Subject: Radio-controlled bank mower

Hello,

We look after road verges, dams and railway banks for councils. People with strimmers still cut the steepest parts, and two of them slipped last year. We want a petrol-engined mower on rubber tracks, steered by radio from safe ground, with a 500 mm cut. We would build 500 a year.

It must work all day on 30 degree banks and manage short pitches of 45 degrees. On the level and on banks up to 15 degrees it should do at least 3 km/h. Steeper than that, it may go slower. When the operator lets go, it has to stay where it is. Cutting height must be set from the handset, at least from 25 to 130 mm, with the cut staying level.

Our gates give 1050 mm clear. The trailer bay is 1200 mm long, and the mower has to pass under rails 750 mm above the ground. Two people load it by ramp, so 180 kg is the limit.

Expect rain, wet grass, mud, hidden stones and the odd roll down a bank. A stone must not wreck the engine or fly at passers-by. After a roll the engine and controls should still be usable. Tracks, lift and engine must shut off if the signal drops, if someone hits a stop button on the machine, or if it tips over. Our vans carry 24 V chargers, and the mower should take one.

The build cost should stay under about €6,000, or the contractors we sell to will keep their strimmers.

We make groundcare machinery. Machining, sheet metal, tube work, welding and painting are in house. Our regular suppliers do castings, forgings, pressings, plastics, rubber, gears, heat treatment, hydraulics and electronics.

Regards,
Head of Product

## Design

## What a 45 degree bank asks

I size the drive at the 180 kg limit, with rolling resistance taken as 0.1 of the load on the ground. Climbing 45 degrees takes 180 × 9.81 × (0.707 + 0.071) = 1,370 N. At a sprocket pitch radius of 99 mm that is 68 N·m per track. The design mass is 140 kg, which asks 53 N·m at 45 degrees and 40 N·m at 30 degrees.

The other cases are a stone at full blade speed, the whole weight on the roof after a roll, and half the weight on one wheel at a hump.

## Where the engine sits, and what drives the tracks

| Choice | Options | Outcome |
|---|---|---|
| Engine | On the frame, with a belt to the blade | Loses: the pulleys move at least 105 mm out of line over the height range |
| | **On the deck, blade on the crankshaft** | No spindle or blade belt; the lift carries the engine |
| Track drive | Belts and clutches | Loses: they would have to follow the moving engine |
| | Hydrostatic | Loses: pumps, motors, tank and hoses come on top of the electrics that radio and lift need anyway |
| | **24 V gearmotors fed by an alternator** | Only cables cross to the deck; spring brakes hold the slope |
| Deck lift | Deck hinged at one edge | Loses: 105 mm at the blade, 268 mm from the hinge, tilts the cut 23 degrees |
| | **Four equal cranks** | Stays level |
| Cutter | Rigid bar | Loses: a stone stops the whole bar against the crankshaft |
| | **Two swing blades** | Fold back under their carrier |

## Sharing 4 kW

The 224 cc engine gives 4.0 kW at its governed 3000 rpm. Rough grass takes 2.0 kW. An alternator at its full 55 A would ask 55 × 28 / 0.576 = 2.7 kW, with 0.576 for alternator and belt together, and would stall the cutter. Its regulator is therefore set to 35 A, or 1.7 kW. That leaves 0.3 kW, but the cutter's 2.0 kW is assumed and has to be measured; if it takes more than 2.3 kW, the regulator and the driver's current limit must be set lower. The torque is 3,700 / 314 = 11.8 N·m, against the 12.7 N·m that 4.0 kW gives at that speed.

The tracks may draw 33 A for long periods. Two 12 V, 20 Ah batteries cover the peaks for 30 s; then the driver slows both tracks alike.

## Tracks and drives

At the 180 kg limit, 30 degrees asks 180 × 9.81 × 0.587 × 0.099 / 2 = 51.3 N·m per track. A 500 W gearmotor would give only 46. Each gearmotor (600 W, 32:1) therefore gives 55 N·m rated at 93 rpm, which is 3.5 km/h, and 110 N·m at peak. So at the limit 30 degrees lies inside the rating as long as rolling resistance stays under 0.15, and 45 degrees is a short overload.

The sprocket has 13 teeth, 12.7 mm thick. At peak, one tooth loaded at its tip sees 1,110 N × 17 mm / 970 mm³ = 19.5 MPa.

Three wheels a side run on pairs of 6005 bearings with centres 48 mm apart, to bear side thrust. The front idler slides 24 mm inward to fit a track, and the rear roller takes up stretch. Contact is 683 mm long and 120 mm wide per track, so ground pressure is about 8 kPa.

## Lifting the engine with the deck

The cranks have 150 mm arms and swing 51 degrees, which lifts the deck 130 mm and gives cuts from 20 to 150 mm. Deck, engine and cutter come to about 41 kg (estimate). At mid-travel the actuators together need 402 N × 150 / 104 = 580 N, and each gives 1,500 N. Either could lift alone, because a box bar joins the rear cranks.

The actuators only push. Four skids can therefore carry the deck up over a hump. Slots at the front pivots, shims on the shaft and side play at the lugs keep weld scatter from binding the lift.

## Stones and rolls

The blade corners run at 79 m/s. The skirt reaches 10 mm below the cutting plane, and 24 chain strands hang across the front. No bolt head lies below the blades.

A tube cage stands over the engine. The side rails are 50 × 30 × 2 box tube. With half the 180 kg limit carried at the front beam by one rail, stress at the outrigger is 883 N × 405 mm / 3,730 mm³ = 96 MPa, against a yield of 235 MPa.

## Making 500 a year for the price

The cost aim decides against pressings and moulded covers: laser, press brake, saw and tube bender need no dedicated tools. Only the wheels, at 3,000 a year, earn dies. Turning a 238 mm idler from solid would waste most of the metal.

| Pieces | Material | Process and what it asks |
|---|---|---|
| Frame members, beam | S235 box tube | Sawn, drilled; sleeves inside where bolts clamp |
| Cage | S235 tube, 2 mm wall | Bent, one radius per tube; notched, welded |
| Track carriers, brackets, cranks | S235 plate | Laser; carriers folded |
| Deck, engine mount | S235, 3.04 mm | Laser, folded; corner reliefs |
| Electrical box, lid, belt cover | DC01, 1.9 mm | Laser; box and lid folded |
| Idlers, rollers | Aluminium A356 | Gravity die cast with 3 degree draft, then turned |
| Sprocket and hub | S355, S235 | Laser; turned and broached; welded |
| Axles, lift shaft | C45 | Faced and tapped bar |
| Wheel sleeves, blade boss | 11SMnPb30 | Turned; boss also broached and tapped |
| Blade carrier | S355 | Laser, holes drilled |
| Blades | 42CrMo4 | Laser, bent, hardened, ground |
| Blade bushes | 16MnCr5 | Turned, case hardened |
| Pulleys | Aluminium 6061-T6 | Turned, broached |

Bought: engine, alternator, belt, rubber tracks, gearmotors, actuators, bearings, batteries, driver, radio and switchgear.

## Cables that follow the deck

Drive leads are 25 mm² behind a 125 A breaker and a 200 A contactor. Two conduits cross to the deck. Each is held on a gearmotor and on a rear deck lug, two points that keep nearly the same distance through the lift. Every cable leaves the box by a keyed plug.

Stop button and tip-over switch are in series. Opening either drops the contactor and relays, grounds the ignition and lets the brakes fall in. Loss of signal does the same through the controller.

## Building and servicing it

1. Weld and coat frame, deck, cage and box.
2. Fit wheels, gearmotors, sprockets, rear cranks and tracks.
3. Fit the front cranks, hang the deck, then add actuators and tie rods.
4. Bolt the engine, alternator and belt, on their mount, to the deck.
5. Fit box and wiring, then cage, curtain and beam.
6. Fit the cutter last.

The cutter comes off by its centre bolt. Jack screws set the belt from outside, and the belt cover comes off only to change it.

## Against the brief

| Target | Verdict |
|---|---|
| 500 mm cut | Met: blade corners sweep 2 × √(249² + 25²) = 500.5 mm; with blades 1 mm shorter it would be 498.5 |
| 25 to 130 mm, level, from the handset | Met: 20 to 150 mm |
| 30 degrees all day | Torque not shown: 51 of 55 N·m on a straight climb at the 180 kg limit rests on the assumed rolling resistance, to be measured on wet grass and mud; from 0.15 up the gearmotors need a higher ratio; grip, engine oiling, turning on the bank, and about 2.3 km/h on a long climb, to be tested |
| 45 degrees, short | Missed: only 6 degrees are left before it tips back, until the rear rollers stand further back; torque met, at 68 of 110 N·m at the 180 kg limit; grip and engine oiling to be tested |
| 3 km/h to 15 degrees | Met: 3.5 km/h on the level; at 15 degrees and the 180 kg limit, 3 km/h takes 628 N × 0.833 m/s = 523 W at the tracks, which is 726 W of the 924 W supply at the gearmotors' 72% efficiency |
| Stays put | To be tested: each brake must hold 1.93 N·m at the motor on 45 degrees, at the 180 kg limit |
| 1050 wide, 1200 long, 750 high | Met: 924, 1,002 with the rear rollers fully out, 638 mm |
| 180 kg | To be weighed on the first one: 140 kg by design, but 159 kg by the piece-by-piece estimate, and the longer cage, carriers and tracks come on top |
| Shut-off on signal, button, tip-over | Provided; to be tested |
| Stones, roll, rain | Stones and rain to be tested; roll missed: the electrical box stands behind the cage's posts, so a backward roll can strike it; the cage must reach back past the box, with tubes that clear the lid, their strength and weight to be worked out |
| 24 V charger | Met for chargers up to 10 A: capped socket on the box; the rating and plug of the vans' chargers must be asked of the buyer |
| 500 a year | Not shown: the processes suit it, but shop hours per mower must be worked out against capacity |
| €6,000 | Not costed; stock tube, laser-cut plate, brushed motors without encoders and only two wheel dies serve it; supplier prices and shop hours must be added up before release |

Trade-offs, accepted except where something must change:

- There is no blade clutch, and left alone the blades would run on for some 5 s (estimate) after a stop. The engine therefore has a flywheel brake that springs on whenever the ignition is grounded. All that spins comes to about 0.05 kg·m² (estimate), so a stop within 3 s asks 0.05 × 314 / 3 = 5.2 N·m; the brake gives 7. The run-on has to be timed.
- Long climbs over about 20 degrees are slow.
- The operator trims any drift.
- With the mass centre estimated 264 mm high, the mower tips back at about 51 degrees with the rear rollers fully in. That is only 6 beyond the steepest bank, so the driver takes 3 s to reach full speed. The rear rollers must also stand further back, on longer carriers and tracks; how far has to be worked out with the longer cage's weight, within the 198 mm of length left, and turning gets harder.

I haven't drawn the rear rollers' new place and the longer cage into the model that follows. It can't be released before it has both.

design.py (build123d, millimetres) builds the pieces and their assembly, and ends with product, the parts list, where each made piece names the folder of its shop programs. Its other words: bodies: what moves as one, the first standing still; joins: how the copies of a body hold; joints: a tree, each at 0 in the pose drawn; stops: copies that meet at the end of a range; loops: pins that close a linkage; couples: gears, screws, belts and cables; rolls: how it runs on the floor; cables: drawn only; order: each copy with the way it comes from, and how far; show: about six seconds of the product at work; along: threaded on before the wire is fixed; yearly: how many are made in a year; spec: the ratings, loads, sizes and flows of such a product; drives: what moves each axis; unit: two parts of one bought reducer or screw. Part 1 of 4:

FILE: design.py
"""Tracked radio-controlled slope mower with a petrol engine, a 500 mm cut and an electric deck lift."""
import math

from build123d import *

# x runs across, y to the rear, z up; the mower drives toward -y. The deck stands at its highest.

# Stock plate
LIGHT, SHEET, MID, PLATE, TOOTH_PLATE = 1.9, 3.04, 4.76, 7.94, 12.7
CLEAR = {3: 3.4, 4: 4.5, 5: 5.5, 6: 6.6, 8: 9, 10: 11}  # clearance holes
PITCH = {3: 0.5, 4: 0.7, 5: 0.8, 6: 1, 8: 1.25, 10: 1.5}
EDGE = 0.5  # lead-in chamfer of turned pieces
VENT = 4  # hole in the underside of a tube that is welded shut
TAB_PLAY = 0.25  # a slot over the tab that locates a welded plate

# Tracks
TRACK_X, TRACK_W = 384, 120
BELT, CORD, TREAD = 22, 18, 11  # carcass and cord line from the face that the wheels run on; height of the tread blocks
RIDGE_W, RIDGE_H = 68, 6  # that face is a raised ridge with the steel links in it
LINKS, FIRST_ROW = 45, 7  # rows round the track; degrees that one row stands above the front axle
TREAD_BLOCKS = ((-45.5, 28), (-13, 25), (13, 25), (45.5, 28))  # middle and width of a row's blocks
GROOVE_X, GROOVE_W, GROOVE_H, BRIDGE_L, SEAM_W, BEAD = 28.5, 5, 2.5, 12, 1.5, (3, 1)  # BEAD: width and height of the side walls' moulded ring
POCKET, LINK_BAR, HORN_X = (17, 17.5), (14, 3), 26  # the teeth's channel, width and corner of the steel bars across it, guide horns

# Wheels and sprockets
IDLER_R, ROLLER_R, ROOT_R = 119, 60, 81
IDLER_Y, MIDDLE_Y, ROLLER_Y, SPROCKET_Y = -315, 10, 368, 210
IDLER_Z, ROLLER_Z, SPROCKET_Z = IDLER_R + BELT + TREAD, ROLLER_R + BELT + TREAD, 285
LOOP = [(IDLER_Y, IDLER_Z, IDLER_R), (ROLLER_Y, ROLLER_Z, ROLLER_R), (SPROCKET_Y, SPROCKET_Z, ROOT_R)]
AXLES = {"front": (IDLER_Y, IDLER_Z), "middle": (MIDDLE_Y, ROLLER_Z), "rear": (ROLLER_Y, ROLLER_Z)}
RIM_W, RIM_T, WEB_T, HUB_D, HUB_W, DRAFT = 36, 9, 8, 66, 72, 3
IDLER_WINDOWS, ROLLER_WINDOWS = (6, 71.5, 52), (0, 0, 0)  # count, pitch radius, diameter
BEARING_BORE, BEARING_D, BEARING_W, SHOULDER_D = 25, 47, 12, 42  # ball bearing 6005
BEARING_OUT = 30  # the bearings' outer faces from the wheel's middle: far apart, to bear the track's side thrust
BEARING_SEAT = BEARING_D - 0.02  # N7, as the outer ring turns with the wheel
CLIP_D, CLIP_T, CLIP_GROOVE = 49.5, 1.75, 1.85  # circlip DIN 472
AXLE_D, AXLE_L, AXLE_HOLE, END_THREAD = 17, 128, 17.5, 20
CAP_D, CAP_L, CAP_BORE_L, CAP_SEAT, CAP_RECESS, ROD_OFF = 42, 32, 20, 26, 20, 14
TEETH, TOOTH_H, TOOTH_ROOT, TOOTH_TIP = 13, 17, 22, 16
SPROCKET_WINDOWS = (5, 36, 68, 14)  # count, inner and outer radius, width of the spokes
SHAFT_D, KEY_W, KEY_H, KEY_SUNK, KEYWAY_TO = 25, 8, 7, 4, 15.8  # key DIN 6885
DRIVE_HUB = dict(d=54, spigot=46, seat=19, length=42, bore=SHAFT_D)
DRIVE_HUB_X = TRACK_X - TOOTH_PLATE / 2 - DRIVE_HUB["seat"]
WASHER_D = 32

# Frame
TUBE_H, TUBE_W, TUBE_WALL, TUBE_R = 50, 30, 2, 5
RAIL_X, RAIL_Z, RAIL_FRONT, RAIL_REAR = 291, 203, -472, 460
RAIL_IN, RAIL_OUT = RAIL_X - TUBE_W / 2, RAIL_X + TUBE_W / 2
RAIL_TOP, RAIL_UNDER = RAIL_Z + TUBE_H / 2, RAIL_Z - TUBE_H / 2
FRONT_Y, POST_MEMBER_Y, REAR_Y = RAIL_FRONT + TUBE_W / 2, 295, RAIL_REAR - TUBE_H / 2
OUTRIGGER_Y, OUTRIGGER_L = (-92, 125), 144
CARRIER_W, CARRIER_TOP, CARRIER_BEND = 92, RAIL_UNDER - TUBE_W, 5
WEB_FRONT, WEB_REAR, KEEL_FRONT = -160, 300, -200
WEB_WINDOWS, WEB_WINDOW_W = ((MIDDLE_Y + 7, 140), (220, 110)), 44  # middle and length; the middle roller stands through the first
FLANGE_WINDOWS, FLANGE_WINDOW_H = ((-85, 110), (90, 80), (242, 60)), 32  # mud falls out through them
JOURNAL_D, COLLAR_D = BEARING_BORE + 0.01, 29  # the wheel sleeve's seats are k5
WHEEL_SLEEVE_L = CARRIER_W - 2 * MID - 0.6  # play to go between the bent flanges, which the axle screws draw in
FRONT_TRAVEL, REAR_TRAVEL = (-2, 24), (-15, 20)  # along y: the idler comes in to fit a track, and the roller takes up its stretch
EAR_R, LUG_FROM_AXLE, TENSION_LUG, TENSION_ROD, ROD_FROM_AXLE = 27, 75, (28, 32), 110, 11
TENSION_TAB = 16
TENSIONERS = [(IDLER_Y, IDLER_Z, 1), (ROLLER_Y, ROLLER_Z, -1)]  # axle, and the way to its lug
GUARD_Y, GUARD_Z, GUARD_PITCH, GUARD_R, GUARD_WINDOW = 185, 120, 50, 50, 28
SLEEVE_D, SLEEVE_HOLE = {8: 14, 10: 18}, {8: 14.5, 10: 18.5}  # crush sleeves, by their bolt
MOTOR_PILOT, MOTOR_BOLTS = 62, 30  # the gearmotor's spigot, and half the square of its four M8 threads
MOTOR_WINDOW, PLATE_TIE_Z = (60, 22), 372

# Front beam
BAR_L, BAR_H, BAR_T = 704, 30, 10
BEAM_L, BEAM_Y = 750, RAIL_FRONT - BAR_T - TUBE_W / 2
BEAM_BOLTS, BEAM_HOLE_X, BEAM_HOLE = (-332, -199, 159, 332), 356, 13
PAD_X, BLOCK_W, PAD_H, CLAMP_HEAD_Z = 340, 45, 20, 142

# Chain curtain
STRANDS, STRAND_PITCH, CURTAIN_Y = 24, 22, -466
CHAIN_D, CHAIN_P, CHAIN_W, CHAIN_N = 4, 19, 14, 4  # chain DIN 5685-A
CURTAIN_W, CURTAIN_BACK, LEDGE_W, LEDGE_Z, LIP_Z, SKIRT_Z = 600, -450, 528, 153, 176, 100
CURTAIN_BOLT_X, CURTAIN_BOLT_Z, SIGHT_Z, SIGHT_H = 274, 131, 136, 11
CHAIN_ROD, CHAIN_ROD_L = 5, 550
HANGER = ((258, RAIL_UNDER), (258, 110), (299, 110), (316, 160), (316, RAIL_UNDER))

# Cage
LOW_D, MAIN_D, STAY_D, BRACE_D, CAGE_WALL = 32, 28, 22, 16, 2
LOW_BEND, MAIN_BEND, STAY_BEND = 48, 70, 48
MAIN_Y, POST_X, POST_Y, BRACE_Z = -310, 171, 283, 540
FOOT_TOP = RAIL_TOP + MID
MAIN_HALF = [(291, MAIN_Y, RAIL_TOP + 1), (274, MAIN_Y, 478), (185, MAIN_Y, 624)]
LOW_HALF = [(298, MAIN_Y - 18, FOOT_TOP + LOW_D / 2), (298, -475, FOOT_TOP + LOW_D / 2), (274, -468, 387)]
MAIN_PATH, LOW_PATH = ([*half, *[(-x, y, z) for x, y, z in half[::-1]]] for half in (MAIN_HALF, LOW_HALF))
SHOULDER_WAY = (Vector(MAIN_HALF[2]) - Vector(MAIN_HALF[1])).normalized()
STAY_ROOT, STAY_TOP = Vector(MAIN_HALF[1]) + SHOULDER_WAY * 72, 624
FOOT_W, FOOT_FRONT, FOOT_BOLT, POST_FOOT, POST_BOLT = 42, -75, 32, (76, 24), 26
SEAT_X, SEAT_H, ARM_TUBE, ARM_R, ARM_L, ARM_END = 245, 16, 25, 3, 104, 278.4
FACE_X, FACE_W, FACE_LOW, FACE_FOLD, FACE_HIGH, FACE_LEAN = -36, 472, 230, 281, 314, 5
FACE_SLOT, FACE_GILLS, GILL, FACE_SLIT = (122, 189, 6.5), (37, 106), (16, 8, 246, 285), ((92, 270), (50, 242))

# Deck lift
PIVOT_Z, FRONT_PIVOT_Y, REAR_PIVOT_Y = 399, -110, SPROCKET_Y
CRANK_ARM, LIFT, STUB_R, STUB_ANGLE, TIE_R, TIE_ANGLE = 150, 130, 104, 85, 60, 70
SWING = 2 * math.degrees(math.asin(LIFT / 2 / CRANK_ARM))
TIP, STUB, TIE = (Vector(r, 0).rotate(Axis.Z, a) for r, a in ((CRANK_ARM, 180 - SWING / 2), (STUB_R, STUB_ANGLE), (TIE_R, TIE_ANGLE)))
CRANK_X, CRANK_TOP, CROSS_BAR, CROSS_BAR_AT, STAY_ROD_AT, STAY_ROD_L = 228, 154, (25, 50, 2, 4), (-15, 47), (-14, 121), 490
TIE_SPACER, TIE_SPACER_D, TIE_SPACER_BORE, BALL_W, ROD_END_L, TIE_D, TIE_THREAD = 6, 13, 8.2, 12, 36, 12, 18
TIE_X = CRANK_X + PLATE + TIE_SPACER + BALL_W / 2
TIE_L = REAR_PIVOT_Y - FRONT_PIVOT_Y - 2 * ROD_END_L + 2 * (TIE_THREAD - 6)
FRONT_CRANK_X = TIE_X + BALL_W / 2 + TIE_SPACER
STUB_D, STUB_L, STUB_SPIGOT, STUB_THREAD, EYE_PIN, EYE_WASHER = 24, 26.5, 16, 16, 20, 1.6
ACTUATOR_X = CRANK_X + PLATE + STUB_L + EYE_WASHER + EYE_PIN / 2
BRACKET_X = ACTUATOR_X + EYE_PIN / 2 + EYE_WASHER
RETRACTED, STROKE = 195, 90
PUSH = Vector(1, 0).rotate(Axis.Z, STUB_ANGLE + SWING / 2 - 90)  # along the actuator
EYE = Vector(REAR_PIVOT_Y, PIVOT_Z) + STUB - PUSH * (RETRACTED + STROKE)
LIFT_SHAFT_D, BUSH_D, BUSH_FLANGE, PIVOT_L, PIVOT_HEAD = 20, 23, 1.5, 32, (30, 4)
PIVOT_D, PIVOT_SHIFT, SHIM_T = 19.98, 2, 2.5  # the front pivots shift along y, and the shaft is shimmed, to suit the welded frame and deck
SHAFT_END = RAIL_OUT - SHIM_T
REAR_HUB = dict(d=34, spigot=32, seat=SHAFT_END - BUSH_FLANGE - 0.75 - CRANK_X - PLATE, length=82, bore=BUSH_D)
FRONT_HUB = dict(d=34, spigot=32, seat=BRACKET_X - BUSH_FLANGE - 0.25 - FRONT_CRANK_X - PLATE, length=PIVOT_L - 2 * BUSH_FLANGE - 0.5, bore=BUSH_D)
LUG_PIN, LUG_WASHER, LUG_GAP = 12, 4, 6.5  # each lug floats 1.5 either way on its pin
LUG_FOOT, LUG_TAB, LUG_R, LUG_BUSH, ELBOW_DROP, ELBOW_LEAN, ELBOW_LEG = 76, 40, 16, 12, 26, 22, 13
FRONT_TIP, FRONT_TIE = ((FRONT_PIVOT_Y + arm.X, PIVOT_Z + arm.Y) for arm in (TIP, TIE))
REAR_TIP, REAR_TIE, RAM_EYE = ((REAR_PIVOT_Y + arm.X, PIVOT_Z + arm.Y) for arm in (TIP, TIE, STUB))
CRANKS = [(s, x, tip) for x, tip in ((FRONT_CRANK_X, FRONT_TIP), (CRANK_X, REAR_TIP)) for s in (-1, 1)]

# Deck and blade
DECK_Y, DECK_W, DECK_TOP, DECK_SKIRT = -120, 536, 225, 85  # the skirt reaches 10 below the cutting plane all round
SKID_W, SKID_L, SKID_RUN, SKID_ANGLE, SKID_NOSE = 45, 60, 25, 30, 4  # width, sole, ramps, and how far the sole reaches past the skirt
LUG_H = PIVOT_Z + TIP.Y - DECK_TOP
HATCH, HATCH_Y, HATCH_LAP, HATCH_BOLTS = (190, 340), 75, (23, 8), [(s * 107, y) for s in (-1, 1) for y in (-75, 75, 225)]  # under the belt
CLIP_AT, CLIP_OFF, CLIP_RISE = (212, -65), 14.5, 10.3  # where the deck holds a conduit
MOUNT_W, MOUNT_H, MOUNT_FOOT, MOUNT_FRONT, MOUNT_REAR = 240, 60, 32, -122, 266
MOUNT_BOLTS = [(s * (MOUNT_W / 2 + 19), y) for s in (-1, 1) for y in (-100, 245)]
ENGINE_Z, ENGINE_CIRCLE, ENGINE_PILOT = DECK_TOP + MOUNT_H, 203, 60
ENGINE_BOLTS = [Vector(ENGINE_CIRCLE / 2, 0).rotate(Axis.Z, 45 + 90 * k) for k in range(4)]
CRANK_SHOULDER, CRANK_END = 14, 80  # below the engine's flange
BELT_CENTRES, BELT_PITCH_W, BELT_H, BELT_TOP, GROOVE_DEEP = 203.5, 11, 10, 2.8, 14  # cogged wedge belt XPA 757, in SPA grooves to ISO 4183
ENGINE_PULLEY = dict(pitch=140, angle=38, bore=SHAFT_D, key=(KEY_W, KEYWAY_TO))
ALTERNATOR_PULLEY = dict(pitch=80, angle=34, bore=15, key=(5, 9.8))
PULLEY_HOLES = (6, 39, 25, 30)  # count, pitch radius, diameter, first angle
PULLEY_W, ALTERNATOR_BOLT_X, ALTERNATOR_EAR, ALTERNATOR_PILOT, BELT_TRAVEL = 22, 78, 12, 40, (-20, 15)
SLIDE_NUT, SLIDE_THREAD, JACK_DROP, JACK_L = (16, 20, 32), 13, 25, 80  # the alternator's nut blocks, which jack screws draw to the rear
PULLEY_Z = ENGINE_Z - CRANK_SHOULDER - PULLEY_W
CUT_HEIGHT, CUT_R, SWING_R, CARRIER_R = 150, 249, 145, (46, 20)  # the blades' tips and pivots; the carrier's middle and ends
BLADE_W, BLADE_TAIL, BLADE_ROOT, BLADE_DROP, BLADE_KINK, BLADE_BEND = 50, 22, 26, 16, 40, 8
BLADE_REACH, BEVEL_L, BEVEL_ANGLE, LAND = CUT_R - SWING_R, 50, 30, 0.5
WING_FROM, WING_TO, WING_W, WING_ANGLE = 58, 96, 24, 28
BLADE_BUSH, BUSH_NECK, BUSH_HEAD, BUSH_BORE, BUSH_LEAD = 18, 3.4, (30, 3), 10.5, 0.3  # the neck is longer than the blade is thick, so that it swings freely
BLADE_ROOT_Z = CUT_HEIGHT + BLADE_DROP
CARRIER_Z, BLADE_WASHER_D = BLADE_ROOT_Z + BUSH_NECK, 48
BOSS_D, BOSS_NECK, BOSS_FLANGE, BOSS_FLANGE_T, BOSS_FILLET, BOSS_SPIGOT, SPIGOT_L, BLADE_BOLT_X = 54, 42, 88, 10, 2, 38, 7, 34
BOSS_Z, COVER_Z, COVER_GAP = CARRIER_Z + PLATE, DECK_TOP - SHEET - LIGHT, 2
BOSS_L, BOSS_SHOULDER = PULLEY_Z - BOSS_Z, COVER_Z - COVER_GAP - BOSS_Z  # the shoulder runs under the belt cover's hole, and flings clippings off it

# Engine, from the middle of its flange
FAN_X, SHROUD_LOW, SHROUD_NOSE, SHROUD_TOP, DOME_R, DOME_TOP = -36, 152, 189, 216, 111, 266
SHROUD_BULGE, SHROUD_PLAN = 16, [(-136, -240), (54, -240), (100, -20), (100, 70), (30, 128), (-100, 128), (-165, 70), (-165, -130)]
AIR_PLAN = [(77, -222), (166, -222), (205, -178), (205, -110), (93, -110), (77, -155)]
CYLINDER_AT, HEAD_Y, ROCKER_BOLTS, ROCKER_BOSS = (3, 85), -240, (87, 89), 7
ENGINE_BORE, BARREL_WALL = 75, 5  # the cylinder inside its fins
MUFFLER_AT, FILLER_AT, SOLENOID_AT, BOWL_AT, KNOB_AT, GRIP_AT = (-190, 75), (151, 80), (-174, -150), (97, -210), (119, -168), (-39, 20)
CHOKE_AT, CATCH_AT = (-172, -86, 131), (209, -164, 131)
DEFLECTOR_RISE = 20  # degrees that the exhaust's deflector is set above level

# Electrical box
BOX_W, BOX_FRONT, BOX_REAR, BOX_TOP, BOX_SLOPE, BOX_LIP = 436, 298, 465, 510, 68, 26
BOX_H, BOX_D, FLOOR_Z, WALL_Y = BOX_TOP - RAIL_TOP, BOX_REAR - BOX_FRONT, RAIL_TOP + LIGHT, BOX_FRONT + LIGHT
BOX_BOLT_X, BOX_BOLT_Y = 203, (POST_MEMBER_Y + 12.5, REAR_Y)
POST_MEMBER_BOLTS = [(POST_X + s * POST_BOLT, POST_Y - POST_MEMBER_Y, 8) for s in (-1, 1)] + [(BOX_BOLT_X, BOX_BOLT_Y[0] - POST_MEMBER_Y, 6)]
REAR_MEMBER_BOLTS = [(BOX_BOLT_X, 0, 6)]
SEAL_W, SEAL_T, SEAL_GAP, LID_GRIP, LID_OPEN, CAM_GAP = 8, 3, 2, 8, 144.7, 0.4  # the open lid leans on the cage's posts, past centre
GUTTER_T, DRAIN_AT, DRAIN_D = 2.5, (210, 404), 5
HINGE_X, HINGE_Y, CLINCH_HOLE = 120, 340, {5: 6.4, 6: 8.7}
ROOF_D = HINGE_Y - BOX_FRONT - 1
BATTERY, BATTERY_X, BATTERY_Y, BATTERY_POST = (181, 77, 167), -98, (342, 419.2), (76, 24)
STRAP_PITCH, STRAP_Y, STRAP_W, STRAP_PAD, STRAP_ROD, STRAP_LIP, STRAP_PLAY = 204, sum(BATTERY_Y) / 2, 30, 3, 200, 18, 3.7
BUFFER, BUFFER_Z, BUFFER_X, LIP_Y = (20, 14, 5), 16, 50, 25  # foam pads all round the batteries take up their tolerance
STRAP_X = [BATTERY_X + s * STRAP_PITCH / 2 for s in (-1, 1)]
BATTERY_TOP = FLOOR_Z + BATTERY[2]
DIN_AT, DIN_SCREWS, DIN_H, BREAKER_W, MAIN_BREAKER_W = (46, 384), 56, 7.5, 18, 27
BREAKER_X = {"main": DIN_AT[0] + BREAKER_W, "control": DIN_AT[0] + (BREAKER_W - MAIN_BREAKER_W) / 2, "charge": DIN_AT[0] - (BREAKER_W + MAIN_BREAKER_W) / 2}
DRIVER_AT, DRIVER_SCREWS, BUS_AT, BUS_SCREWS = (146, 364), (108, 60), (-88, 462), 76
BUS_STUDS, TILT_AT, TILT_SCREWS = 20, (-100, 491), 40
BOARD, BOARD_AT, BOARD_SCREWS, BOARD_T, STANDOFF = (130, 96), (118, 372), (120, 86), 1.6, 8
BOARD_PLUGS = {"left lift": (42, 39), "starter": (25, 39), "contactor": (8, 39), "stop": (-9, 39), "ignition": (-26, 39), "right lift": (-43, 39), "tilt": (-47, 20),
               "supply": (42, -39), "meter": (26, -39), "driver": (10, -39), "receiver": (-14, -39), "fan": (-40, -39)}
CONTACTOR_AT, CONTACTOR_SCREWS, RECEIVER_AT, AERIAL_AT = (10, 462), 62, (110, 472), (50, 312)
FAN_AT, GRILLE_T = (400, 360), 3
ROOF_TIE, LID_TIE = (185, 320), (100, 376)  # where the lid's leads are tied
POWER_SOCKET, SMALL_SOCKET, CHARGE_SOCKET = 25, 12, 16  # panel threads, each with a flat
SOCKET_BACK, SOCKET_FLANGE, SOCKET_NOSE, SOCKET_FLAT = 12, 3, 9, 1
MOTOR_SOCKETS, DECK_SOCKET_AT, ACTUATOR_SOCKET_AT, CHARGE_SOCKET_AT = [(30, 268), (30, 312)], (372, 440), (326, 470), (-50, 319)
MOTOR_PLUG_L, ACTUATOR_PLUG_L, DECK_PLUG, DECK_PLUG_DIP = 46, 36, (26, 36), 25  # the angled plug's two legs, and how far it points down
TERMINAL_BOX, TERMINAL_AT, MOTOR_CLIP_X = (34, 24, 36), (0, 59, -104), 197  # on the gearmotor, with the clip that holds a conduit
CLIP_THREAD = (0, TERMINAL_AT[1] + TERMINAL_BOX[1] / 2, MOTOR_CLIP_X + CLIP_OFF - RAIL_OUT)
STOP_X, KEY_X, METER_X, METER, LOCK_AT, PANEL_HOLE = -110, 40, 125, (46, 26), (48, 274), 22.3

# The box's fan and the lid's hinges, from their data sheets
FAN_S = 80  # side of the square frame
FAN_T = 25  # depth of the frame
FAN_P = 71.5  # pitch of the four screw holes
FAN_HOLE = 4.3  # screw hole
FAN_FL = 4  # thickness of each of the two flanges
FAN_BORE = 76.4  # air duct's inner diameter
FAN_HUB = 35  # rotor hub's diameter
FAN_BLADES = 7  # blades
FAN_ARMS = 4  # struts that hold the motor
FAN_ARM = 3  # depth of the struts
FAN_WIRE = 1.4  # lead's outer diameter
TORQUE_HINGE_L = 50  # length along the pin
TORQUE_HINGE_W = 50  # width, open flat
TORQUE_HINGE_T = 6  # leaf thickness
TORQUE_HINGE_K = 13  # barrel diameter
TORQUE_HINGE_PIN = 6  # pin diameter
TORQUE_HINGE_HAND = 1  # 1 left: the fixed leaf at the left, seen from the front with the longer barrel at the bottom; -1 right
TORQUE_HINGE_SPLIT = 31.0  # length of the fixed leaf's barrel
TORQUE_HINGE_PX = 30  # screw pitch across the pin
TORQUE_HINGE_PY = 30  # screw pitch along the pin
TORQUE_HINGE_HOLE = 5.3  # screw hole
TORQUE_HINGE_SINK = 10.6  # countersink diameter

X, Y, Z = Vector(1, 0, 0), Vector(0, 1, 0), Vector(0, 0, 1)
SIDES = (-1, 1)
UP, DOWN = (Align.CENTER, Align.CENTER, Align.MIN), (Align.CENTER, Align.CENTER, Align.MAX)
CUT = Mode.SUBTRACT
SLOPE_WAY = Vector(0, 1, 1).normalized()
PANEL_ROW = Vector(0, BOX_D - 0.65 * BOX_SLOPE, BOX_H - 0.35 * BOX_SLOPE)  # the switches' line on the lid's slope


def at(x, y, z, way=Z, across=None):
    """A place whose z axis points along way."""
    return Plane(origin=(x, y, z), x_dir=across, z_dir=way).location


def grid(across, along):
    return [(a * across / 2, b * along / 2) for a in SIDES for b in SIDES]


def strip(points, thickness, radius):
    """The section of bent sheet; the metal lies to the left of the points."""
    points = [Vector(p) for p in points]
    lefts = [Z.cross((b - a).normalized()) for a, b in zip(points, points[1:])]
    others = [p + (m + n) * (thickness / (1 + m.dot(n))) for p, m, n in zip(points, lefts[:1] + lefts, lefts + lefts[-1:])]
    with BuildSketch() as section:
        Polygon(*points, *others[::-1], align=None)
        for near, far, m, n in zip(points[1:], others[1:], lefts, lefts[1:]):
            inner, outer = (far, near) if m.cross(n).Z > 0 else (near, far)
            fillet(section.vertices().sort_by_distance(inner)[0], radius)
            fillet(section.vertices().sort_by_distance(outer)[0], radius + thickness)
    return section.sketch


def band(wheels, grow=0):
    """The line that a taut band takes round wheels (x, y, radius), listed anticlockwise."""
    pairs = list(zip(wheels, wheels[1:] + wheels[:1]))
    leaves = [math.degrees(math.atan2(b[1] - a[1], b[0] - a[0]) - math.acos((a[2] - b[2]) / math.dist(a[:2], b[:2]))) for a, b in pairs]
    with BuildLine() as line:
        for (a, b), comes, goes in zip(pairs, leaves[-1:] + leaves, leaves):
            arc = ThreePointArc(*[Vector(a[:2]) + X.rotate(Axis.Z, comes + k * ((goes - comes) % 360) / 2) * (a[2] + grow) for k in range(3)])
            Line(arc @ 1, Vector(b[:2]) + X.rotate(Axis.Z, goes) * (b[2] + grow))
    return line.wire()


def outline(*wheels):
    """The outline of a plate round its bosses (x, y, radius)."""
    return Face(band(list(wheels)))


def box_tube(width, height, wall, radius, length):
    """A length of rectangular tube along x, width along y."""
    with BuildPart() as tube:
        with BuildSketch(Plane.YZ):
            RectangleRounded(width, height, radius)
            RectangleRounded(width - 2 * wall, height - 2 * wall, radius - wall, mode=CUT)
        extrude(amount=length / 2, both=True)
    return tube.part


def bent_tube(path, diameter, radius):
    with BuildPart() as tube:
        with BuildLine():
            FilletPolyline(*path, radius=radius)
        with BuildSketch(Plane(origin=path[0], z_dir=Vector(path[1]) - Vector(path[0]))):
            Circle(diameter / 2)
            Circle(diameter / 2 - CAGE_WALL, mode=CUT)
        sweep()
    return tube.part


def turned(*profile):
    """A body of revolution about z from (radius, z) corners."""
    with BuildPart() as body:
        with BuildSketch(Plane.XZ):
            Polygon(*profile, align=None)
        revolve(axis=Axis.Z)
    return body.part


def tapped_hole(size, depth):
    """What tap and tap drill take out, down from z = 0."""
    core, drilled = (size - PITCH[size]) / 2, depth + 3 * PITCH[size]
    return turned((0, 0), (size / 2, 0), (size / 2, -depth), (core, -depth), (core, -drilled), (0, -drilled - 0.6 * core))


def rims(shape, *levels):
    """The round edges at the given heights."""
    return shape.edges().filter_by(GeomType.CIRCLE).filter_by(lambda e: any(abs(e.center().Z - z) < 1e-3 for z in levels))


# Frame


def make_side_rail():
    length = RAIL_REAR - RAIL_FRONT
    with BuildPart() as rail:
        add(box_tube(TUBE_W, TUBE_H, TUBE_WALL, TUBE_R, length))
        with Locations((MAIN_Y + FOOT_BOLT - RAIL_FRONT - length / 2, 0, TUBE_H / 2)):
            Hole(CLEAR[8] / 2)
            Hole(SLEEVE_HOLE[8] / 2, 2 * TUBE_WALL)
    return rail.part


def make_front_member():
    with BuildPart() as member:
        add(box_tube(TUBE_W, TUBE_H, TUBE_WALL, TUBE_R, 2 * RAIL_IN))
        with Locations(*[(s * SEAT_X, 0, TUBE_H / 2) for s in SIDES]):
            Hole(CLEAR[8] / 2)
            Hole(SLEEVE_HOLE[8] / 2, 2 * TUBE_WALL)
        with Locations(*[at(x, -TUBE_W / 2, 0, -Y) for x in BEAM_BOLTS[1:3]]):
            Hole(CLEAR[10] / 2, 2 * TUBE_WALL)  # room for the tap, and for the tips of the beam bolts
    return member.part


def sleeved_member(*bolts):
    """A flat cross member; the bolts (x, y, size) pass sleeves that stand on its lower wall."""
    with BuildPart() as member:
        add(box_tube(TUBE_H, TUBE_W, TUBE_WALL, TUBE_R, 2 * RAIL_IN))
        for x, y, size in bolts:
            with Locations(*[(s * x, y, TUBE_W / 2) for s in SIDES]):
                Hole(CLEAR[size] / 2)
                Hole(SLEEVE_HOLE[8] / 2, 2 * TUBE_WALL)
    return member.part


def make_post_member():
    return sleeved_member(*POST_MEMBER_BOLTS)


def make_rear_member():
    return sleeved_member(*REAR_MEMBER_BOLTS)


def crush_sleeve(size, length):
    """Bridges the inside of a box tube, so that the bolt through it can be tightened."""
    with BuildPart() as sleeve:
        Cylinder(SLEEVE_D[size] / 2, length, align=DOWN)
        Hole(CLEAR[size] / 2)
    return sleeve.part


def make_member_sleeve():
    return crush_sleeve(8, TUBE_W - TUBE_WALL)


def make_rail_sleeve():
    return crush_sleeve(8, TUBE_H - TUBE_WALL)


def make_arm_sleeve():
    return crush_sleeve(8, ARM_TUBE - CAGE_WALL)


def make_beam_sleeve():
    return crush_sleeve(10, TUBE_W - TUBE_WALL)


def make_outrigger():
    return box_tube(TUBE_H, TUBE_W, TUBE_WALL, TUBE_R, OUTRIGGER_L)


def make_track_carrier():
    """An open channel inside the track; its flanges carry the three axles."""
    half, under = CARRIER_W / 2, CARRIER_TOP - MID - CARRIER_BEND
    front, rear = IDLER_Y + FRONT_TRAVEL[0], ROLLER_Y + REAR_TRAVEL[1]
    with BuildPart() as carrier:
        with BuildSketch(Plane.YZ.offset(-half), Plane.YZ.offset(half - MID)):
            with BuildLine():
                Polyline((front, IDLER_Z + EAR_R), (WEB_FRONT - 60, IDLER_Z + EAR_R), (WEB_FRONT - 12, under - 4), (WEB_FRONT, under - 4), (WEB_FRONT, under),
                         (WEB_REAR, under), (WEB_REAR, under - 4), (WEB_REAR + 20, under - 4), (rear, ROLLER_Z + EAR_R))
                ThreePointArc((rear, ROLLER_Z + EAR_R), (rear + EAR_R, ROLLER_Z), (rear, ROLLER_Z - EAR_R))
                Polyline((rear, ROLLER_Z - EAR_R), (KEEL_FRONT, ROLLER_Z - EAR_R), (front, IDLER_Z - EAR_R))
                ThreePointArc((front, IDLER_Z - EAR_R), (front - EAR_R, IDLER_Z), (front, IDLER_Z + EAR_R))
            make_face()
            for (y, z), (fore, aft) in ((AXLES["front"], FRONT_TRAVEL), (AXLES["rear"], REAR_TRAVEL)):
                with Locations((y + (fore + aft) / 2, z)):
                    SlotCenterToCenter(aft - fore, AXLE_HOLE, mode=CUT)
            with Locations(AXLES["middle"]):
                Circle(AXLE_HOLE / 2, mode=CUT)
            with Locations(*[(y + back * (LUG_FROM_AXLE + PLATE / 2), z) for y, z, back in TENSIONERS]):
                Rectangle(PLATE + TAB_PLAY, TENSION_TAB + TAB_PLAY, mode=CUT)
            for y, length in FLANGE_WINDOWS:
                with Locations((y, ROLLER_Z + 5)):
                    SlotOverall(length, FLANGE_WINDOW_H, mode=CUT)
        extrude(amount=MID, dir=X)
        channel = strip([(half, under - 10), (half, CARRIER_TOP), (-half, CARRIER_TOP), (-half, under - 10)], MID, CARRIER_BEND)
        extrude(Plane.XZ.offset(-WEB_FRONT) * channel, amount=WEB_REAR - WEB_FRONT, dir=Y)
        with BuildSketch(Plane.XY.offset(CARRIER_TOP)):
            for y, length in WEB_WINDOWS:
                with Locations((0, y)):
                    RectangleRounded(WEB_WINDOW_W, length, 10)
        extrude(amount=-MID, mode=CUT)
        with Locations(*[at(0, GUARD_Y + s * GUARD_PITCH / 2, GUARD_Z, X) for s in SIDES]):
            Hole(CLEAR[8] / 2)  # for the guard, in both flanges so that one carrier suits both sides
    return carrier.part


def make_tension_lug():
    """Its tab stands in the carrier's flange; the slot is open, so that a cap goes on with its rod and both nuts."""
    with BuildPart() as lug:
        with BuildSketch() as plan:
            Rectangle(*TENSION_LUG, align=(Align.MIN, Align.CENTER))
            fillet(plan.vertices().group_by(Axis.X)[-1], 6)
            Rectangle(MID - EDGE, TENSION_TAB, align=(Align.MAX, Align.CENTER))
            with Locations((ROD_OFF + TENSION_LUG[0] / 2, 0)):
                SlotCenterToCenter(TENSION_LUG[0], CLEAR[10], mode=CUT)
        extrude(amount=PLATE)
    return lug.part


def make_motor_plate():
    """Carries the gearmotor and the end of the lift shaft; the origin is the sprocket's axis."""
    low, high = RAIL_UNDER + 12 - SPROCKET_Z, PIVOT_Z - SPROCKET_Z
    with BuildPart() as plate:
        with BuildSketch():
            add(outline((-56, low + 6, 6), (56, low + 6, 6), (0, 10, 56), (0, high, 20), (-0.1, 10, 56)))
            Circle(MOTOR_PILOT / 2 + 0.15, mode=CUT)
            with Locations(*grid(2 * MOTOR_BOLTS, 2 * MOTOR_BOLTS)):
                Circle(CLEAR[8] / 2, mode=CUT)
            with Locations((0, high)):
                Circle(CLEAR[10] / 2, mode=CUT)
            with Locations((0, MOTOR_WINDOW[0])):
                Circle(MOTOR_WINDOW[1] / 2, mode=CUT)
        extrude(amount=PLATE)
    return plate.part


def make_lift_bracket():
    """Stands on the rail with the front crank's pivot at its origin, and takes the actuator's rear eye."""
    low, eye = RAIL_TOP - PIVOT_Z, EYE - Vector(FRONT_PIVOT_Y, PIVOT_Z)
    with BuildPart() as bracket:
        with BuildSketch() as plan:
            Polygon((-44, low), (eye.X + 12, low), (eye.X + 12, eye.Y + 13), (-18, 18), align=None)
            fillet(plan.vertices().filter_by_position(Axis.Y, 0, 50), 12)
            with BuildSketch(mode=CUT) as window:
                Polygon((-16, low + 24), (eye.X - 10, low + 24), (eye.X - 10, -26), (4, -26), align=None)
                fillet(window.vertices(), 12)
            SlotCenterToCenter(2 * PIVOT_SHIFT, CLEAR[10], mode=CUT)
            with Locations(eye):
                Circle(4, mode=CUT)  # M8
        extrude(amount=PLATE)
    return bracket.part


def make_beam_bar():
    with BuildPart() as bar:
        with BuildSketch():
            Rectangle(BAR_L, BAR_H)
            with Locations(*[(x, 0) for x in BEAM_BOLTS]):
                Circle(5, mode=CUT)  # M10
        extrude(amount=BAR_T)
    return bar.part


def make_curtain_hanger():
    with BuildPart() as hanger:
        with BuildSketch() as plan:
            Polygon(*[(x - CURTAIN_BOLT_X, z - CURTAIN_BOLT_Z) for x, z in HANGER], align=None)
            fillet(plan.vertices().sort_by(Axis.Y)[:3], 8)
            Circle(3, mode=CUT)  # M6
            with Locations((22, 22)):
                SlotOverall(30, 16, rotation=72, mode=CUT)
        extrude(amount=PLATE)
    return hanger.part


# Front beam and chain curtain


def make_front_beam():
    with BuildPart() as beam:
        add(box_tube(TUBE_W, TUBE_H, TUBE_WALL, TUBE_R, BEAM_L))
        with Locations(*[at(x, 0, 0, Y) for x in BEAM_BOLTS]):
            Hole(CLEAR[10] / 2)
        with Locations(*[at(x, TUBE_W / 2, 0, Y) for x in BEAM_BOLTS]):
            Hole(SLEEVE_HOLE[10] / 2, 2 * TUBE_WALL)
        with Locations(*[at(s * BEAM_HOLE_X, -TUBE_W / 2, 0, -Y) for s in SIDES]):
            Hole(BEAM_HOLE / 2, 2 * TUBE_WALL)
        with Locations(*[at(s * PAD_X, 0, -TUBE_H / 2, -Z) for s in SIDES]):
            Hole(CLEAR[10] / 2, 2 * TUBE_WALL)
    return beam.part


def make_clamp_pad():
    """Takes the upright bolt under the end of the beam."""
    with BuildPart() as pad:
        Box(BLOCK_W, TUBE_W - TUBE_R, PAD_H, align=UP)
        Hole(5)  # M10
    return pad.part


def make_chain_carrier():
    """The origin lies on its back, at the height of the ledge that the chains hang through."""
    low, lip, front = SKIRT_Z - LEDGE_Z, LIP_Z - LEDGE_Z, 2 * (CURTAIN_Y - CURTAIN_BACK)
    with BuildPart() as carrier:
        extrude(Plane.YZ * strip([(0, low + 10), (0, 0), (front, 0), (front, lip)], LIGHT, LIGHT), amount=LEDGE_W / 2, both=True)
        extrude(Plane.YZ * strip([(-LIGHT, -2 * LIGHT - 2), (-LIGHT, low), (14, low)], LIGHT, LIGHT), amount=CURTAIN_W / 2, both=True)
        with BuildSketch():
            with Locations((0, front / 2)):
                with GridLocations(STRAND_PITCH, 0, STRANDS, 1):
                    SlotOverall(CHAIN_W + 3, CHAIN_D + 1, rotation=90)
        extrude(amount=-LIGHT, mode=CUT)
        with BuildSketch(Plane.XZ):
            with Locations((0, SIGHT_Z - LEDGE_Z)):
                with GridLocations(STRAND_PITCH, 0, STRANDS - 1, 1):
                    RectangleRounded(STRAND_PITCH - 6, SIGHT_H, 2)
            with Locations(*[(s * CURTAIN_BOLT_X, CURTAIN_BOLT_Z - LEDGE_Z) for s in SIDES]):
                Circle(CLEAR[6] / 2)
        extrude(amount=LIGHT, mode=CUT)
    return carrier.part


def make_chain():
    r = (CHAIN_W - CHAIN_D) / 2
    with BuildPart() as link:
        with BuildSketch(Plane.YZ, mode=Mode.PRIVATE) as wire_line:
            SlotOverall(CHAIN_P + CHAIN_D, 2 * r, rotation=90)
        with BuildSketch():
            with Locations((0, r)):
                Circle(CHAIN_D / 2)
        sweep(path=wire_line.sketch.wire())
    return Part([Location((0, 0, -CHAIN_P / 2 - k * (CHAIN_P - 0.02)), (0, 0, 90 * (k % 2))) * link.part.solid() for k in range(CHAIN_N)])


# Cage


def make_main_hoop():
    return bent_tube(MAIN_PATH, MAIN_D, MAIN_BEND)


def make_low_hoop():
    return bent_tube(LOW_PATH, LOW_D, LOW_BEND)


def stay_path(side):
    root, top = Vector(side * STAY_ROOT.X, STAY_ROOT.Y, STAY_ROOT.Z), Vector(side * POST_X, POST_Y, STAY_TOP)
    return [root + (top - root).normalized() * 4, top, Vector(side * POST_X, POST_Y, FOOT_TOP)]


def stay_notch(side):
    """The axis of the main hoop where a cage rail is notched to it."""
    return Axis((side * STAY_ROOT.X, STAY_ROOT.Y, STAY_ROOT.Z), (side * SHOULDER_WAY.X, 0, SHOULDER_WAY.Z))


def cage_rail(side):
    with BuildPart() as rail:
        add(bent_tube(stay_path(side), STAY_D, STAY_BEND))
        with Locations(stay_notch(side).location):
            Cylinder(MAIN_D / 2, 3 * MAIN_D, mode=CUT)
    return rail.part


def make_left_cage_rail():
    return cage_rail(-1)


def make_right_cage_rail():
    return cage_rail(1)


def make_cage_brace():
    with BuildPart() as brace:
        with BuildSketch(Plane.YZ):
            Circle(BRACE_D / 2)
            Circle(BRACE_D / 2 - CAGE_WALL, mode=CUT)
        extrude(amount=POST_X - 5, both=True)
        with GridLocations(2 * POST_X, 0, 2, 1):
            Hole(STAY_D / 2)  # notched to the posts
        with Locations(at(0, 0, -BRACE_D / 2, -Z)):
            Hole(VENT / 2, 2 * CAGE_WALL)
    return brace.part


def make_hoop_foot():
    with BuildPart() as foot:
        with BuildSketch():
            with Locations((0, (FOOT_FRONT + FOOT_BOLT + 14) / 2)):
                RectangleRounded(FOOT_W, FOOT_BOLT + 14 - FOOT_FRONT, 8)
            Circle(MAIN_D / 2 + 0.4, mode=CUT)  # the hoop's leg stands in it
            with Locations((0, FOOT_BOLT)):
                Circle(CLEAR[8] / 2, mode=CUT)
        extrude(amount=MID)
    return foot.part


def make_post_foot():
    with BuildPart() as foot:
        with BuildSketch():
            RectangleRounded(POST_FOOT[0], POST_FOOT[1] + 4, 6)
            with GridLocations(2 * POST_BOLT, 0, 2, 1):
                Circle(CLEAR[8] / 2, mode=CUT)
            Circle(3, mode=CUT)  # vents the post
        extrude(amount=MID)
    return foot.part


def make_plate_arm():
    with BuildPart() as arm:
        add(box_tube(ARM_TUBE, ARM_TUBE, CAGE_WALL, ARM_R, ARM_L))
        with Locations((SEAT_X - ARM_END + ARM_L / 2, 0, ARM_TUBE / 2)):
            Hole(CLEAR[8] / 2)
            Hole(SLEEVE_HOLE[8] / 2, 2 * CAGE_WALL)
    return arm.part


def make_cage_seat():
    with BuildPart() as seat:
        Box(BLOCK_W, TUBE_W - TUBE_R, SEAT_H, align=UP)
        Hole(CLEAR[8] / 2)
    return seat.part


def make_front_plate():
    """The origin lies on its back, at the fold."""
    low, high = FACE_LOW - FACE_FOLD, FACE_HIGH - FACE_FOLD
    wide, slant, gill_low, gill_high = GILL[0] / 2, GILL[1], GILL[2] - FACE_FOLD, GILL[3] - FACE_FOLD
    (u0, z0), (u1, z1) = ((u, z - FACE_FOLD) for u, z in FACE_SLIT)
    with BuildPart() as plate:
        section = strip([(0, low), (0, 0), (high * math.tan(math.radians(FACE_LEAN)), high)], SHEET, SHEET)
        extrude(Plane.YZ * section, amount=FACE_W / 2, both=True)
        fillet([e for e in plate.edges() if abs(e.length - SHEET) < 0.01 and abs(e.center().Z) > 20], 10)
        with BuildSketch(Plane.XZ):
            with Locations(((FACE_SLOT[0] + FACE_SLOT[1]) / 2, 0)):
                SlotOverall(FACE_SLOT[1] - FACE_SLOT[0], FACE_SLOT[2])
            for u in FACE_GILLS:
                with BuildSketch() as gill:
                    Polygon((u - slant - wide, gill_low), (u - slant + wide, gill_low), (u + wide, gill_high), (u - wide, gill_high), align=None)
                    fillet(gill.vertices(), 1.5)
            with BuildLine():
                SagittaArc((u1, z1), (u0, z0), 4)
                Line((u0, z0), (u0 + 0.6, z0 - 1))
                SagittaArc((u0 + 0.6, z0 - 1), (u1 + 2, z1 - 0.5), -1)
                Line((u1 + 2, z1 - 0.5), (u1, z1))
            make_face()
            mirror(about=Plane.YZ)
        extrude(amount=3 * SHEET, both=True, mode=CUT)
    return plate.part


# Running gear


def track_stations(offset):
    """Places on the track's inner face, one a link: z points out of the loop, x across it."""
    cord = band(LOOP, CORD)
    first = cord.param_at_point(Vector(LOOP[0][:2]) - X.rotate(Axis.Z, -FIRST_ROW) * (IDLER_R + CORD))
    stations = []
    for k in range(LINKS):
        u = (first + (k + offset) / LINKS) % 1
        spot, out = cord.position_at(u), cord.tangent_at(u).cross(Z)
        out *= math.copysign(1, out.dot(spot - Vector(0, IDLER_Z)))
        stations.append(Plane(origin=(0, *tuple(spot - out * CORD)[:2]), x_dir=X, z_dir=(0, out.X, out.Y)))
    return stations


def sprocket_turn():
    """The way to the gap between two links that lies deepest on the sprocket."""
    return max((p.z_dir for p in track_stations(0.5)), key=lambda way: way.dot(Vector(0, 0.5, 1)))


def track_layer(middle, width, inner, outer):
    """A ring of the track between two heights over the face that the wheels run on."""
    with BuildPart() as layer:
        with BuildSketch(Plane.YZ.offset(middle)):
            add(Face(band(LOOP, outer)))
            add(Face(band(LOOP, inner)), mode=CUT)
        extrude(amount=width / 2, both=True)
    return layer.part

def make_track():
    """The teeth pull on steel bars, whose wings lie in the ridge and carry the guide horns; the cords run on both sides of the channel."""
    with BuildPart() as row:
        with BuildSketch(Plane.XY.offset(BELT - 3)):
            for middle, width in TREAD_BLOCKS:
                zigzag = [(middle + u * width / 2, v) for u, v in ((-1, 0), (-0.45, 2.5), (0.05, -2), (0.55, 2), (1, 0.5))]
                Polygon(*[(u, v - 16) for u, v in zigzag], *[(u, v + 16) for u, v in zigzag[::-1]], align=None)
        extrude(amount=TREAD + 3, taper=11)
        with BuildSketch(Plane.XY.offset(BELT - 3)):
            Rectangle(2 * (GROOVE_X + GROOVE_W), BRIDGE_L)
        extrude(amount=4)  # bridges the grooves
        with BuildSketch(Plane.XY.offset(2)):
            with GridLocations(2 * HORN_X, 0, 2, 1):
                Rectangle(14, 22)
        extrude(amount=-17, taper=12)
    with BuildPart() as bar:
        with Locations((0, 0, -EDGE)):
            Box(RIDGE_W, LINK_BAR[0], BELT, align=UP)
        fillet(bar.edges().filter_by(Axis.X).group_by(Axis.Z)[0], LINK_BAR[1])
    with BuildPart() as pockets:
        add(track_layer(0, POCKET[0], -1, POCKET[1]))
        with Locations(*track_stations(0)):
            add(bar.part, mode=CUT)
    with BuildPart() as track:
        add(track_layer(0, TRACK_W, RIDGE_H, BELT))
        add(track_layer(0, RIDGE_W, 0, RIDGE_H + 1))
        add(track_layer(0, SEAM_W, BELT - 1.5, BELT + 1), mode=CUT)
        for s in SIDES:
            add(track_layer(s * GROOVE_X, GROOVE_W, BELT - GROOVE_H, BELT + 1), mode=CUT)
            add(track_layer(s * TRACK_W / 2, 2 * BEAD[1], RIDGE_H + 2, RIDGE_H + 2 + BEAD[0]))
        add(pockets.part, mode=CUT)
        with Locations(*track_stations(0)):
            add(row.part)
    return track.part


def wheel_casting(radius, windows, stock=0):
    """The wheel as cast, with stock on tread, faces and bore."""
    lean, rim, hub, web = math.tan(math.radians(DRAFT)), RIM_W / 2 + stock, HUB_W / 2 + stock, WEB_T / 2
    tread, bore, crown = radius + stock, SHOULDER_D / 2 - stock, lean * bool(stock) / 2
    count, circle, size = windows
    with BuildPart() as wheel:
        with BuildSketch(Plane.XZ) as section:
            half = [(tread + crown * rim, 0), (tread, rim), (radius - RIM_T + lean * (rim - web), rim), (radius - RIM_T, web),
                    (HUB_D / 2, web), (HUB_D / 2 - lean * (hub - web), hub), (bore, hub), (bore - crown * hub, 0)]
            Polygon(*half, *[(r, -z) for r, z in half[-2:0:-1]], align=None)
            fillet(section.vertices().filter_by(lambda v: abs(abs(v.Y) - web) < 0.01), 4)
        revolve(axis=Axis.Z)
        if count:
            with PolarLocations(circle, count):
                add(turned((0, -web), (size / 2 + lean * web, -web), (size / 2, 0), (size / 2 + lean * web, web), (0, web)), mode=CUT)
    return wheel.part


def wheel(radius, windows):
    with BuildPart() as body:
        add(wheel_casting(radius, windows))
        with Locations((0, 0, -BEARING_OUT)):
            Cylinder(BEARING_SEAT / 2, HUB_W, align=UP, mode=CUT)
        with Locations((0, 0, BEARING_OUT)):
            Cylinder(CLIP_D / 2, CLIP_GROOVE, align=UP, mode=CUT)
        chamfer(rims(body.part, RIM_W / 2, -RIM_W / 2).group_by(SortBy.RADIUS)[-1], 2)
        chamfer(rims(body.part, HUB_W / 2).sort_by(SortBy.RADIUS)[0], EDGE)
    return body.part


def make_front_idler():
    return wheel(IDLER_R, IDLER_WINDOWS)


def make_roller():
    return wheel(ROLLER_R, ROLLER_WINDOWS)


def make_axle():
    with BuildPart() as axle:
        Cylinder(AXLE_D / 2, AXLE_L, align=UP)
        chamfer(rims(axle.part, 0, AXLE_L), 2 * EDGE)
        with Locations(at(0, 0, 0, -Z), at(0, 0, AXLE_L)):
            add(tapped_hole(10, END_THREAD + 2), mode=CUT)
    return axle.part


def sleeve(diameter, bore, length):
    with BuildPart() as body:
        Cylinder(diameter / 2, length, align=UP)
        Hole(bore / 2)
        chamfer(rims(body.part, 0, length), EDGE)
    return body.part


def make_wheel_sleeve():
    """Both bearings are pressed on against its collar, so that it stays in the wheel; its ends lie against the carrier's flanges."""
    with BuildPart() as body:
        Cylinder(JOURNAL_D / 2, WHEEL_SLEEVE_L)
        Cylinder(COLLAR_D / 2, 2 * (BEARING_OUT - BEARING_W))
        Hole(AXLE_HOLE / 2)
        chamfer(rims(body.part, WHEEL_SLEEVE_L / 2, -WHEEL_SLEEVE_L / 2), EDGE)
    return body.part


def make_axle_cap():
    with BuildPart() as cap:
        Cylinder(CAP_D / 2, CAP_L, align=UP)
        Cylinder(AXLE_HOLE / 2, CAP_BORE_L, align=UP, mode=CUT)
        chamfer(rims(cap.part, 0), EDGE)
        chamfer(rims(cap.part, CAP_L), 3)
        with Locations((0, 0, CAP_L)):
            CounterBoreHole(CLEAR[10] / 2, CAP_RECESS / 2, CAP_L - CAP_SEAT)
    return cap.part


def make_tension_cap():
    with BuildPart() as cap:
        add(make_axle_cap())
        with Locations(at(CAP_D / 2, 0, ROD_OFF, X)):
            Hole(5, CAP_D / 2)  # M10
    return cap.part


def make_sprocket():
    count, inner, outer, spoke = SPROCKET_WINDOWS
    with BuildPart() as sprocket:
        with BuildSketch() as plan:
            Circle(ROOT_R)
            with PolarLocations(ROOT_R - 2, TEETH):
                Polygon((0, -TOOTH_ROOT / 2), (TOOTH_H + 2, -TOOTH_TIP / 2), (TOOTH_H + 2, TOOTH_TIP / 2), (0, TOOTH_ROOT / 2), align=None)
            fillet(plan.vertices(), 4)
            Circle(DRIVE_HUB["spigot"] / 2 + 0.15, mode=CUT)
            with BuildSketch(mode=CUT) as windows:
                Circle(outer)
                Circle(inner, mode=CUT)
                with PolarLocations(outer, count):
                    Rectangle(2 * outer, spoke, mode=CUT)
                fillet(windows.vertices(), 7)
        extrude(amount=TOOTH_PLATE)
    return sprocket.part


def hub(d, spigot, seat, length, bore):
    """A turned boss; its plate slides over the spigot and is welded against the shoulder at z = seat."""
    with BuildPart() as body:
        Cylinder(d / 2, seat, align=UP)
        Cylinder(spigot / 2, length, align=UP)
        Hole(bore / 2)
        chamfer(rims(body.part, 0, length), EDGE)
    return body.part


def keyed(blank, width, reach):
    with BuildPart() as body:
        add(blank)
        Box(reach, width, 300, align=(Align.MIN, Align.CENTER, Align.CENTER), mode=CUT)
    return body.part


def make_sprocket_hub():
    return keyed(hub(**DRIVE_HUB), KEY_W, KEYWAY_TO)


def thick_washer(diameter):
    with BuildPart() as washer:
        Cylinder(diameter / 2, PLATE, align=UP)
        Hole(CLEAR[10] / 2)
    return washer.part


def make_end_washer():
    return thick_washer(WASHER_D)


def make_sprocket_guard():
    """The origin lies between its two bolts."""
    high, foot = SPROCKET_Z - GUARD_Z, GUARD_PITCH / 2 + 12
    with BuildPart() as guard:
        with BuildSketch():
            add(outline((-foot, -8, 8), (foot, -8, 8), (SPROCKET_Y - GUARD_Y, high, GUARD_R)))
            with GridLocations(GUARD_PITCH, 0, 2, 1):
                Circle(CLEAR[8] / 2, mode=CUT)
            with Locations((9, 58)):
                Circle(GUARD_WINDOW / 2, mode=CUT)
        extrude(amount=SHEET)
    return guard.part


# Deck lift


def crank(hub_size, *bosses):
    """A bell crank about its origin: one arm takes the deck, the other the tie rod."""
    with BuildPart() as body:
        with BuildSketch() as plan:
            add(outline((0, 0, hub_size["d"] / 2 + 7), (TIP.X, TIP.Y, 15)))
            add(outline(*bosses))
            fillet(plan.vertices().filter_by(lambda v: -60 < v.X < 0 and 10 < v.Y < 70).sort_by_distance((-20, 35))[0], 12)
            Circle(hub_size["spigot"] / 2 + 0.15, mode=CUT)
            with Locations(TIP, TIE):
                Circle(4, mode=CUT)  # M8
        extrude(amount=PLATE)
    return body.part


def make_front_crank():
    return crank(FRONT_HUB, (0, 0, FRONT_HUB["d"] / 2 + 7), (TIE.X, TIE.Y, 13))


def make_rear_crank():
    with BuildPart() as body:
        add(crank(REAR_HUB, (0, 0, REAR_HUB["d"] / 2 + 7), (TIE.X, TIE.Y, 14), (0, CRANK_TOP - 29, 29), (-18, 64, 15)))
        with Locations(STUB):
            Hole(STUB_SPIGOT / 2 + 0.15)
        with BuildSketch():
            with Locations((STAY_ROD_AT[0], STAY_ROD_AT[1] + 20)):
                SlotCenterToCenter(40, CLEAR[6], rotation=90)  # the stay rod is laid in from above with its nuts on
        extrude(amount=PLATE, mode=CUT)
    return body.part


def make_rear_hub():
    return hub(**REAR_HUB)


def make_front_hub():
    return hub(**FRONT_HUB)


def make_crank_stub():
    with BuildPart() as stub:
        Cylinder(STUB_D / 2, STUB_L, align=UP)
        Cylinder(STUB_SPIGOT / 2, 7, align=DOWN)
        chamfer(rims(stub.part, -7, STUB_L), EDGE)
        with Locations((0, 0, STUB_L)):
            add(tapped_hole(8, STUB_THREAD), mode=CUT)
    return stub.part


def make_cross_bar():
    with BuildPart() as bar:
        add(box_tube(*CROSS_BAR, 2 * CRANK_X))
        with Locations(at(0, 0, -CROSS_BAR[1] / 2, -Z)):
            Hole(VENT / 2, 2 * CROSS_BAR[2])
    return bar.part


def make_pivot_sleeve():
    """The front crank's journal; its bolt clamps it against the lift bracket."""
    with BuildPart() as journal:
        Cylinder(PIVOT_D / 2, PIVOT_L, align=UP)
        with Locations((0, 0, PIVOT_L)):
            Cylinder(PIVOT_HEAD[0] / 2, PIVOT_HEAD[1], align=UP)
        Hole(CLEAR[10] / 2)
        chamfer(rims(journal.part, 0, PIVOT_L + PIVOT_HEAD[1]), EDGE)
    return journal.part


def make_lift_shaft():
    with BuildPart() as shaft:
        Cylinder(LIFT_SHAFT_D / 2, 2 * SHAFT_END)
        chamfer(rims(shaft.part, -SHAFT_END, SHAFT_END), EDGE)
        with Locations(*[at(0, 0, s * SHAFT_END, Z * s) for s in SIDES]):
            add(tapped_hole(10, END_THREAD), mode=CUT)
    return shaft.part


def make_tie_rod():
    with BuildPart() as rod:
        Cylinder(4, TIE_L)  # M8 at both ends
        Cylinder(TIE_D / 2, TIE_L - 2 * TIE_THREAD - 8)
        chamfer(rims(rod.part, TIE_L / 2, -TIE_L / 2), 0.8)
        with Locations(*[at(0, 0, s * (TIE_L / 2 - TIE_THREAD - 4), Z * s) for s in SIDES]):
            add(turned((3.1, 0), (4, 0), (4, 3), (3.1, 3)), mode=CUT)  # thread reliefs
    return rod.part


def make_tie_spacer():
    return sleeve(TIE_SPACER_D, TIE_SPACER_BORE, TIE_SPACER)


# Deck and blade


def make_deck():
    """A pan whose skirts meet at the corners; the origin lies on its top, on the blade's axis."""
    half, relief = DECK_W / 2, 2 * SHEET + 1
    with BuildPart() as deck:
        for plane in (Plane.XZ, Plane.YZ):
            extrude(plane * strip([(half, -DECK_SKIRT), (half, 0), (-half, 0), (-half, -DECK_SKIRT)], SHEET, SHEET), amount=half - relief, both=True)
        with Locations((0, 0, -relief)):
            with PolarLocations(half - SHEET / 2, 4):
                Box(SHEET, DECK_W - 2 * SHEET - EDGE, DECK_SKIRT - relief, align=DOWN)
        with BuildSketch():
            with Locations((0, HATCH_Y)):
                RectangleRounded(*HATCH, 15)
            with Locations(*HATCH_BOLTS):
                Circle(CLINCH_HOLE[6] / 2)
            with Locations(*[(s * (x - LUG_GAP - PLATE / 2), tip[0] - DECK_Y) for s, x, tip in CRANKS]):
                Rectangle(PLATE + TAB_PLAY, LUG_TAB + TAB_PLAY)
        extrude(amount=-SHEET, mode=CUT)
        with Locations(*MOUNT_BOLTS):
            Hole(CLEAR[8] / 2)
        with Locations(*[(s * (CLIP_AT[0] + CLIP_OFF), CLIP_AT[1]) for s in SIDES]):
            Hole(CLEAR[5] / 2)
    return deck.part


def make_skid():
    """Welded under a corner of the deck to both skirts; it rides the deck over humps. The origin lies under the middle of its sole."""
    half, rise = SKID_L / 2, SKID_RUN * math.tan(math.radians(SKID_ANGLE))
    with BuildPart() as skid:
        extrude(Plane.YZ * strip([(-half - SKID_RUN, rise), (-half, 0), (half, 0), (half + SKID_RUN, rise)], SHEET, SHEET), amount=SKID_W / 2, both=True)
    return skid.part


def make_belt_cover():
    """Shuts the deck's hatch from below, close round the blade boss's neck; it comes off only to change the belt."""
    with BuildPart() as cover:
        with BuildSketch():
            with Locations((0, HATCH_Y)):
                RectangleRounded(HATCH[0] + 2 * HATCH_LAP[0], HATCH[1] + 2 * HATCH_LAP[1], 12)
            Circle(BOSS_NECK / 2 + COVER_GAP, mode=CUT)
            with Locations(*HATCH_BOLTS):
                Circle(CLEAR[6] / 2, mode=CUT)
        extrude(amount=LIGHT)
    return cover.part


def make_deck_lug():
    """The origin is the pin; the tab stands in a slot of the deck."""
    with BuildPart() as lug:
        with BuildSketch():
            with BuildLine():
                Polyline((-LUG_R, 0), (-LUG_FOOT / 2, -LUG_H), (LUG_FOOT / 2, -LUG_H), (LUG_R, 0))
                ThreePointArc((LUG_R, 0), (0, LUG_R), (-LUG_R, 0))
            make_face()
            with Locations((0, -LUG_H)):
                Rectangle(LUG_TAB, SHEET - EDGE, align=(Align.CENTER, Align.MAX))
            Circle(LUG_BUSH / 2, mode=CUT)
            with Locations((0, -ELBOW_DROP)):
                Circle(5, mode=CUT)  # M10, for a conduit's elbow or holder
            add(outline((0, -60, 8), (0, 34 - LUG_H, 20)), mode=CUT)
        extrude(amount=PLATE)
    return lug.part


def make_engine_mount():
    """Carries engine and alternator and shuts the belt in; the origin lies on its top, on the blade's axis."""
    half, low, corner = MOUNT_W / 2, SHEET - MOUNT_H, 2 * SHEET + 1
    with BuildPart() as mount:
        hat = strip([(half + MOUNT_FOOT, low), (half, low), (half, 0), (-half, 0), (-half, low), (-half - MOUNT_FOOT, low)], SHEET, SHEET)
        extrude(Plane.XZ.offset(-MOUNT_FRONT - corner) * hat, amount=MOUNT_REAR - MOUNT_FRONT - 2 * corner, dir=Y)
        extrude(Plane.YZ * strip([(MOUNT_REAR, low), (MOUNT_REAR, 0), (MOUNT_FRONT, 0), (MOUNT_FRONT, low)], SHEET, SHEET), amount=half - corner, both=True)
        Hole(ENGINE_PILOT / 2 + 0.2)
        with Locations(*ENGINE_BOLTS, *MOUNT_BOLTS):
            Hole(CLEAR[8] / 2)
        with BuildSketch():
            with Locations((0, BELT_CENTRES + sum(BELT_TRAVEL) / 2)):
                SlotCenterToCenter(BELT_TRAVEL[1] - BELT_TRAVEL[0], ALTERNATOR_PILOT + 1, rotation=90)
                with GridLocations(2 * ALTERNATOR_BOLT_X, 0, 2, 1):
                    SlotCenterToCenter(BELT_TRAVEL[1] - BELT_TRAVEL[0], CLEAR[8], rotation=90)
        extrude(amount=-SHEET, mode=CUT)
        with Locations(*[at(s * ALTERNATOR_BOLT_X, MOUNT_REAR, -SHEET - JACK_DROP, Y) for s in SIDES]):
            Hole(CLEAR[6] / 2, 2 * SHEET)
    return mount.part


def make_slide_nut():
    """Takes an alternator bolt from above and a jack screw from behind, so that the belt is set from outside."""
    with BuildPart() as nut:
        Box(*SLIDE_NUT, align=DOWN)
        add(tapped_hole(8, SLIDE_THREAD), mode=CUT)
        with Locations(at(0, 0, -JACK_DROP, Y)):
            Hole(3)  # M6
    return nut.part
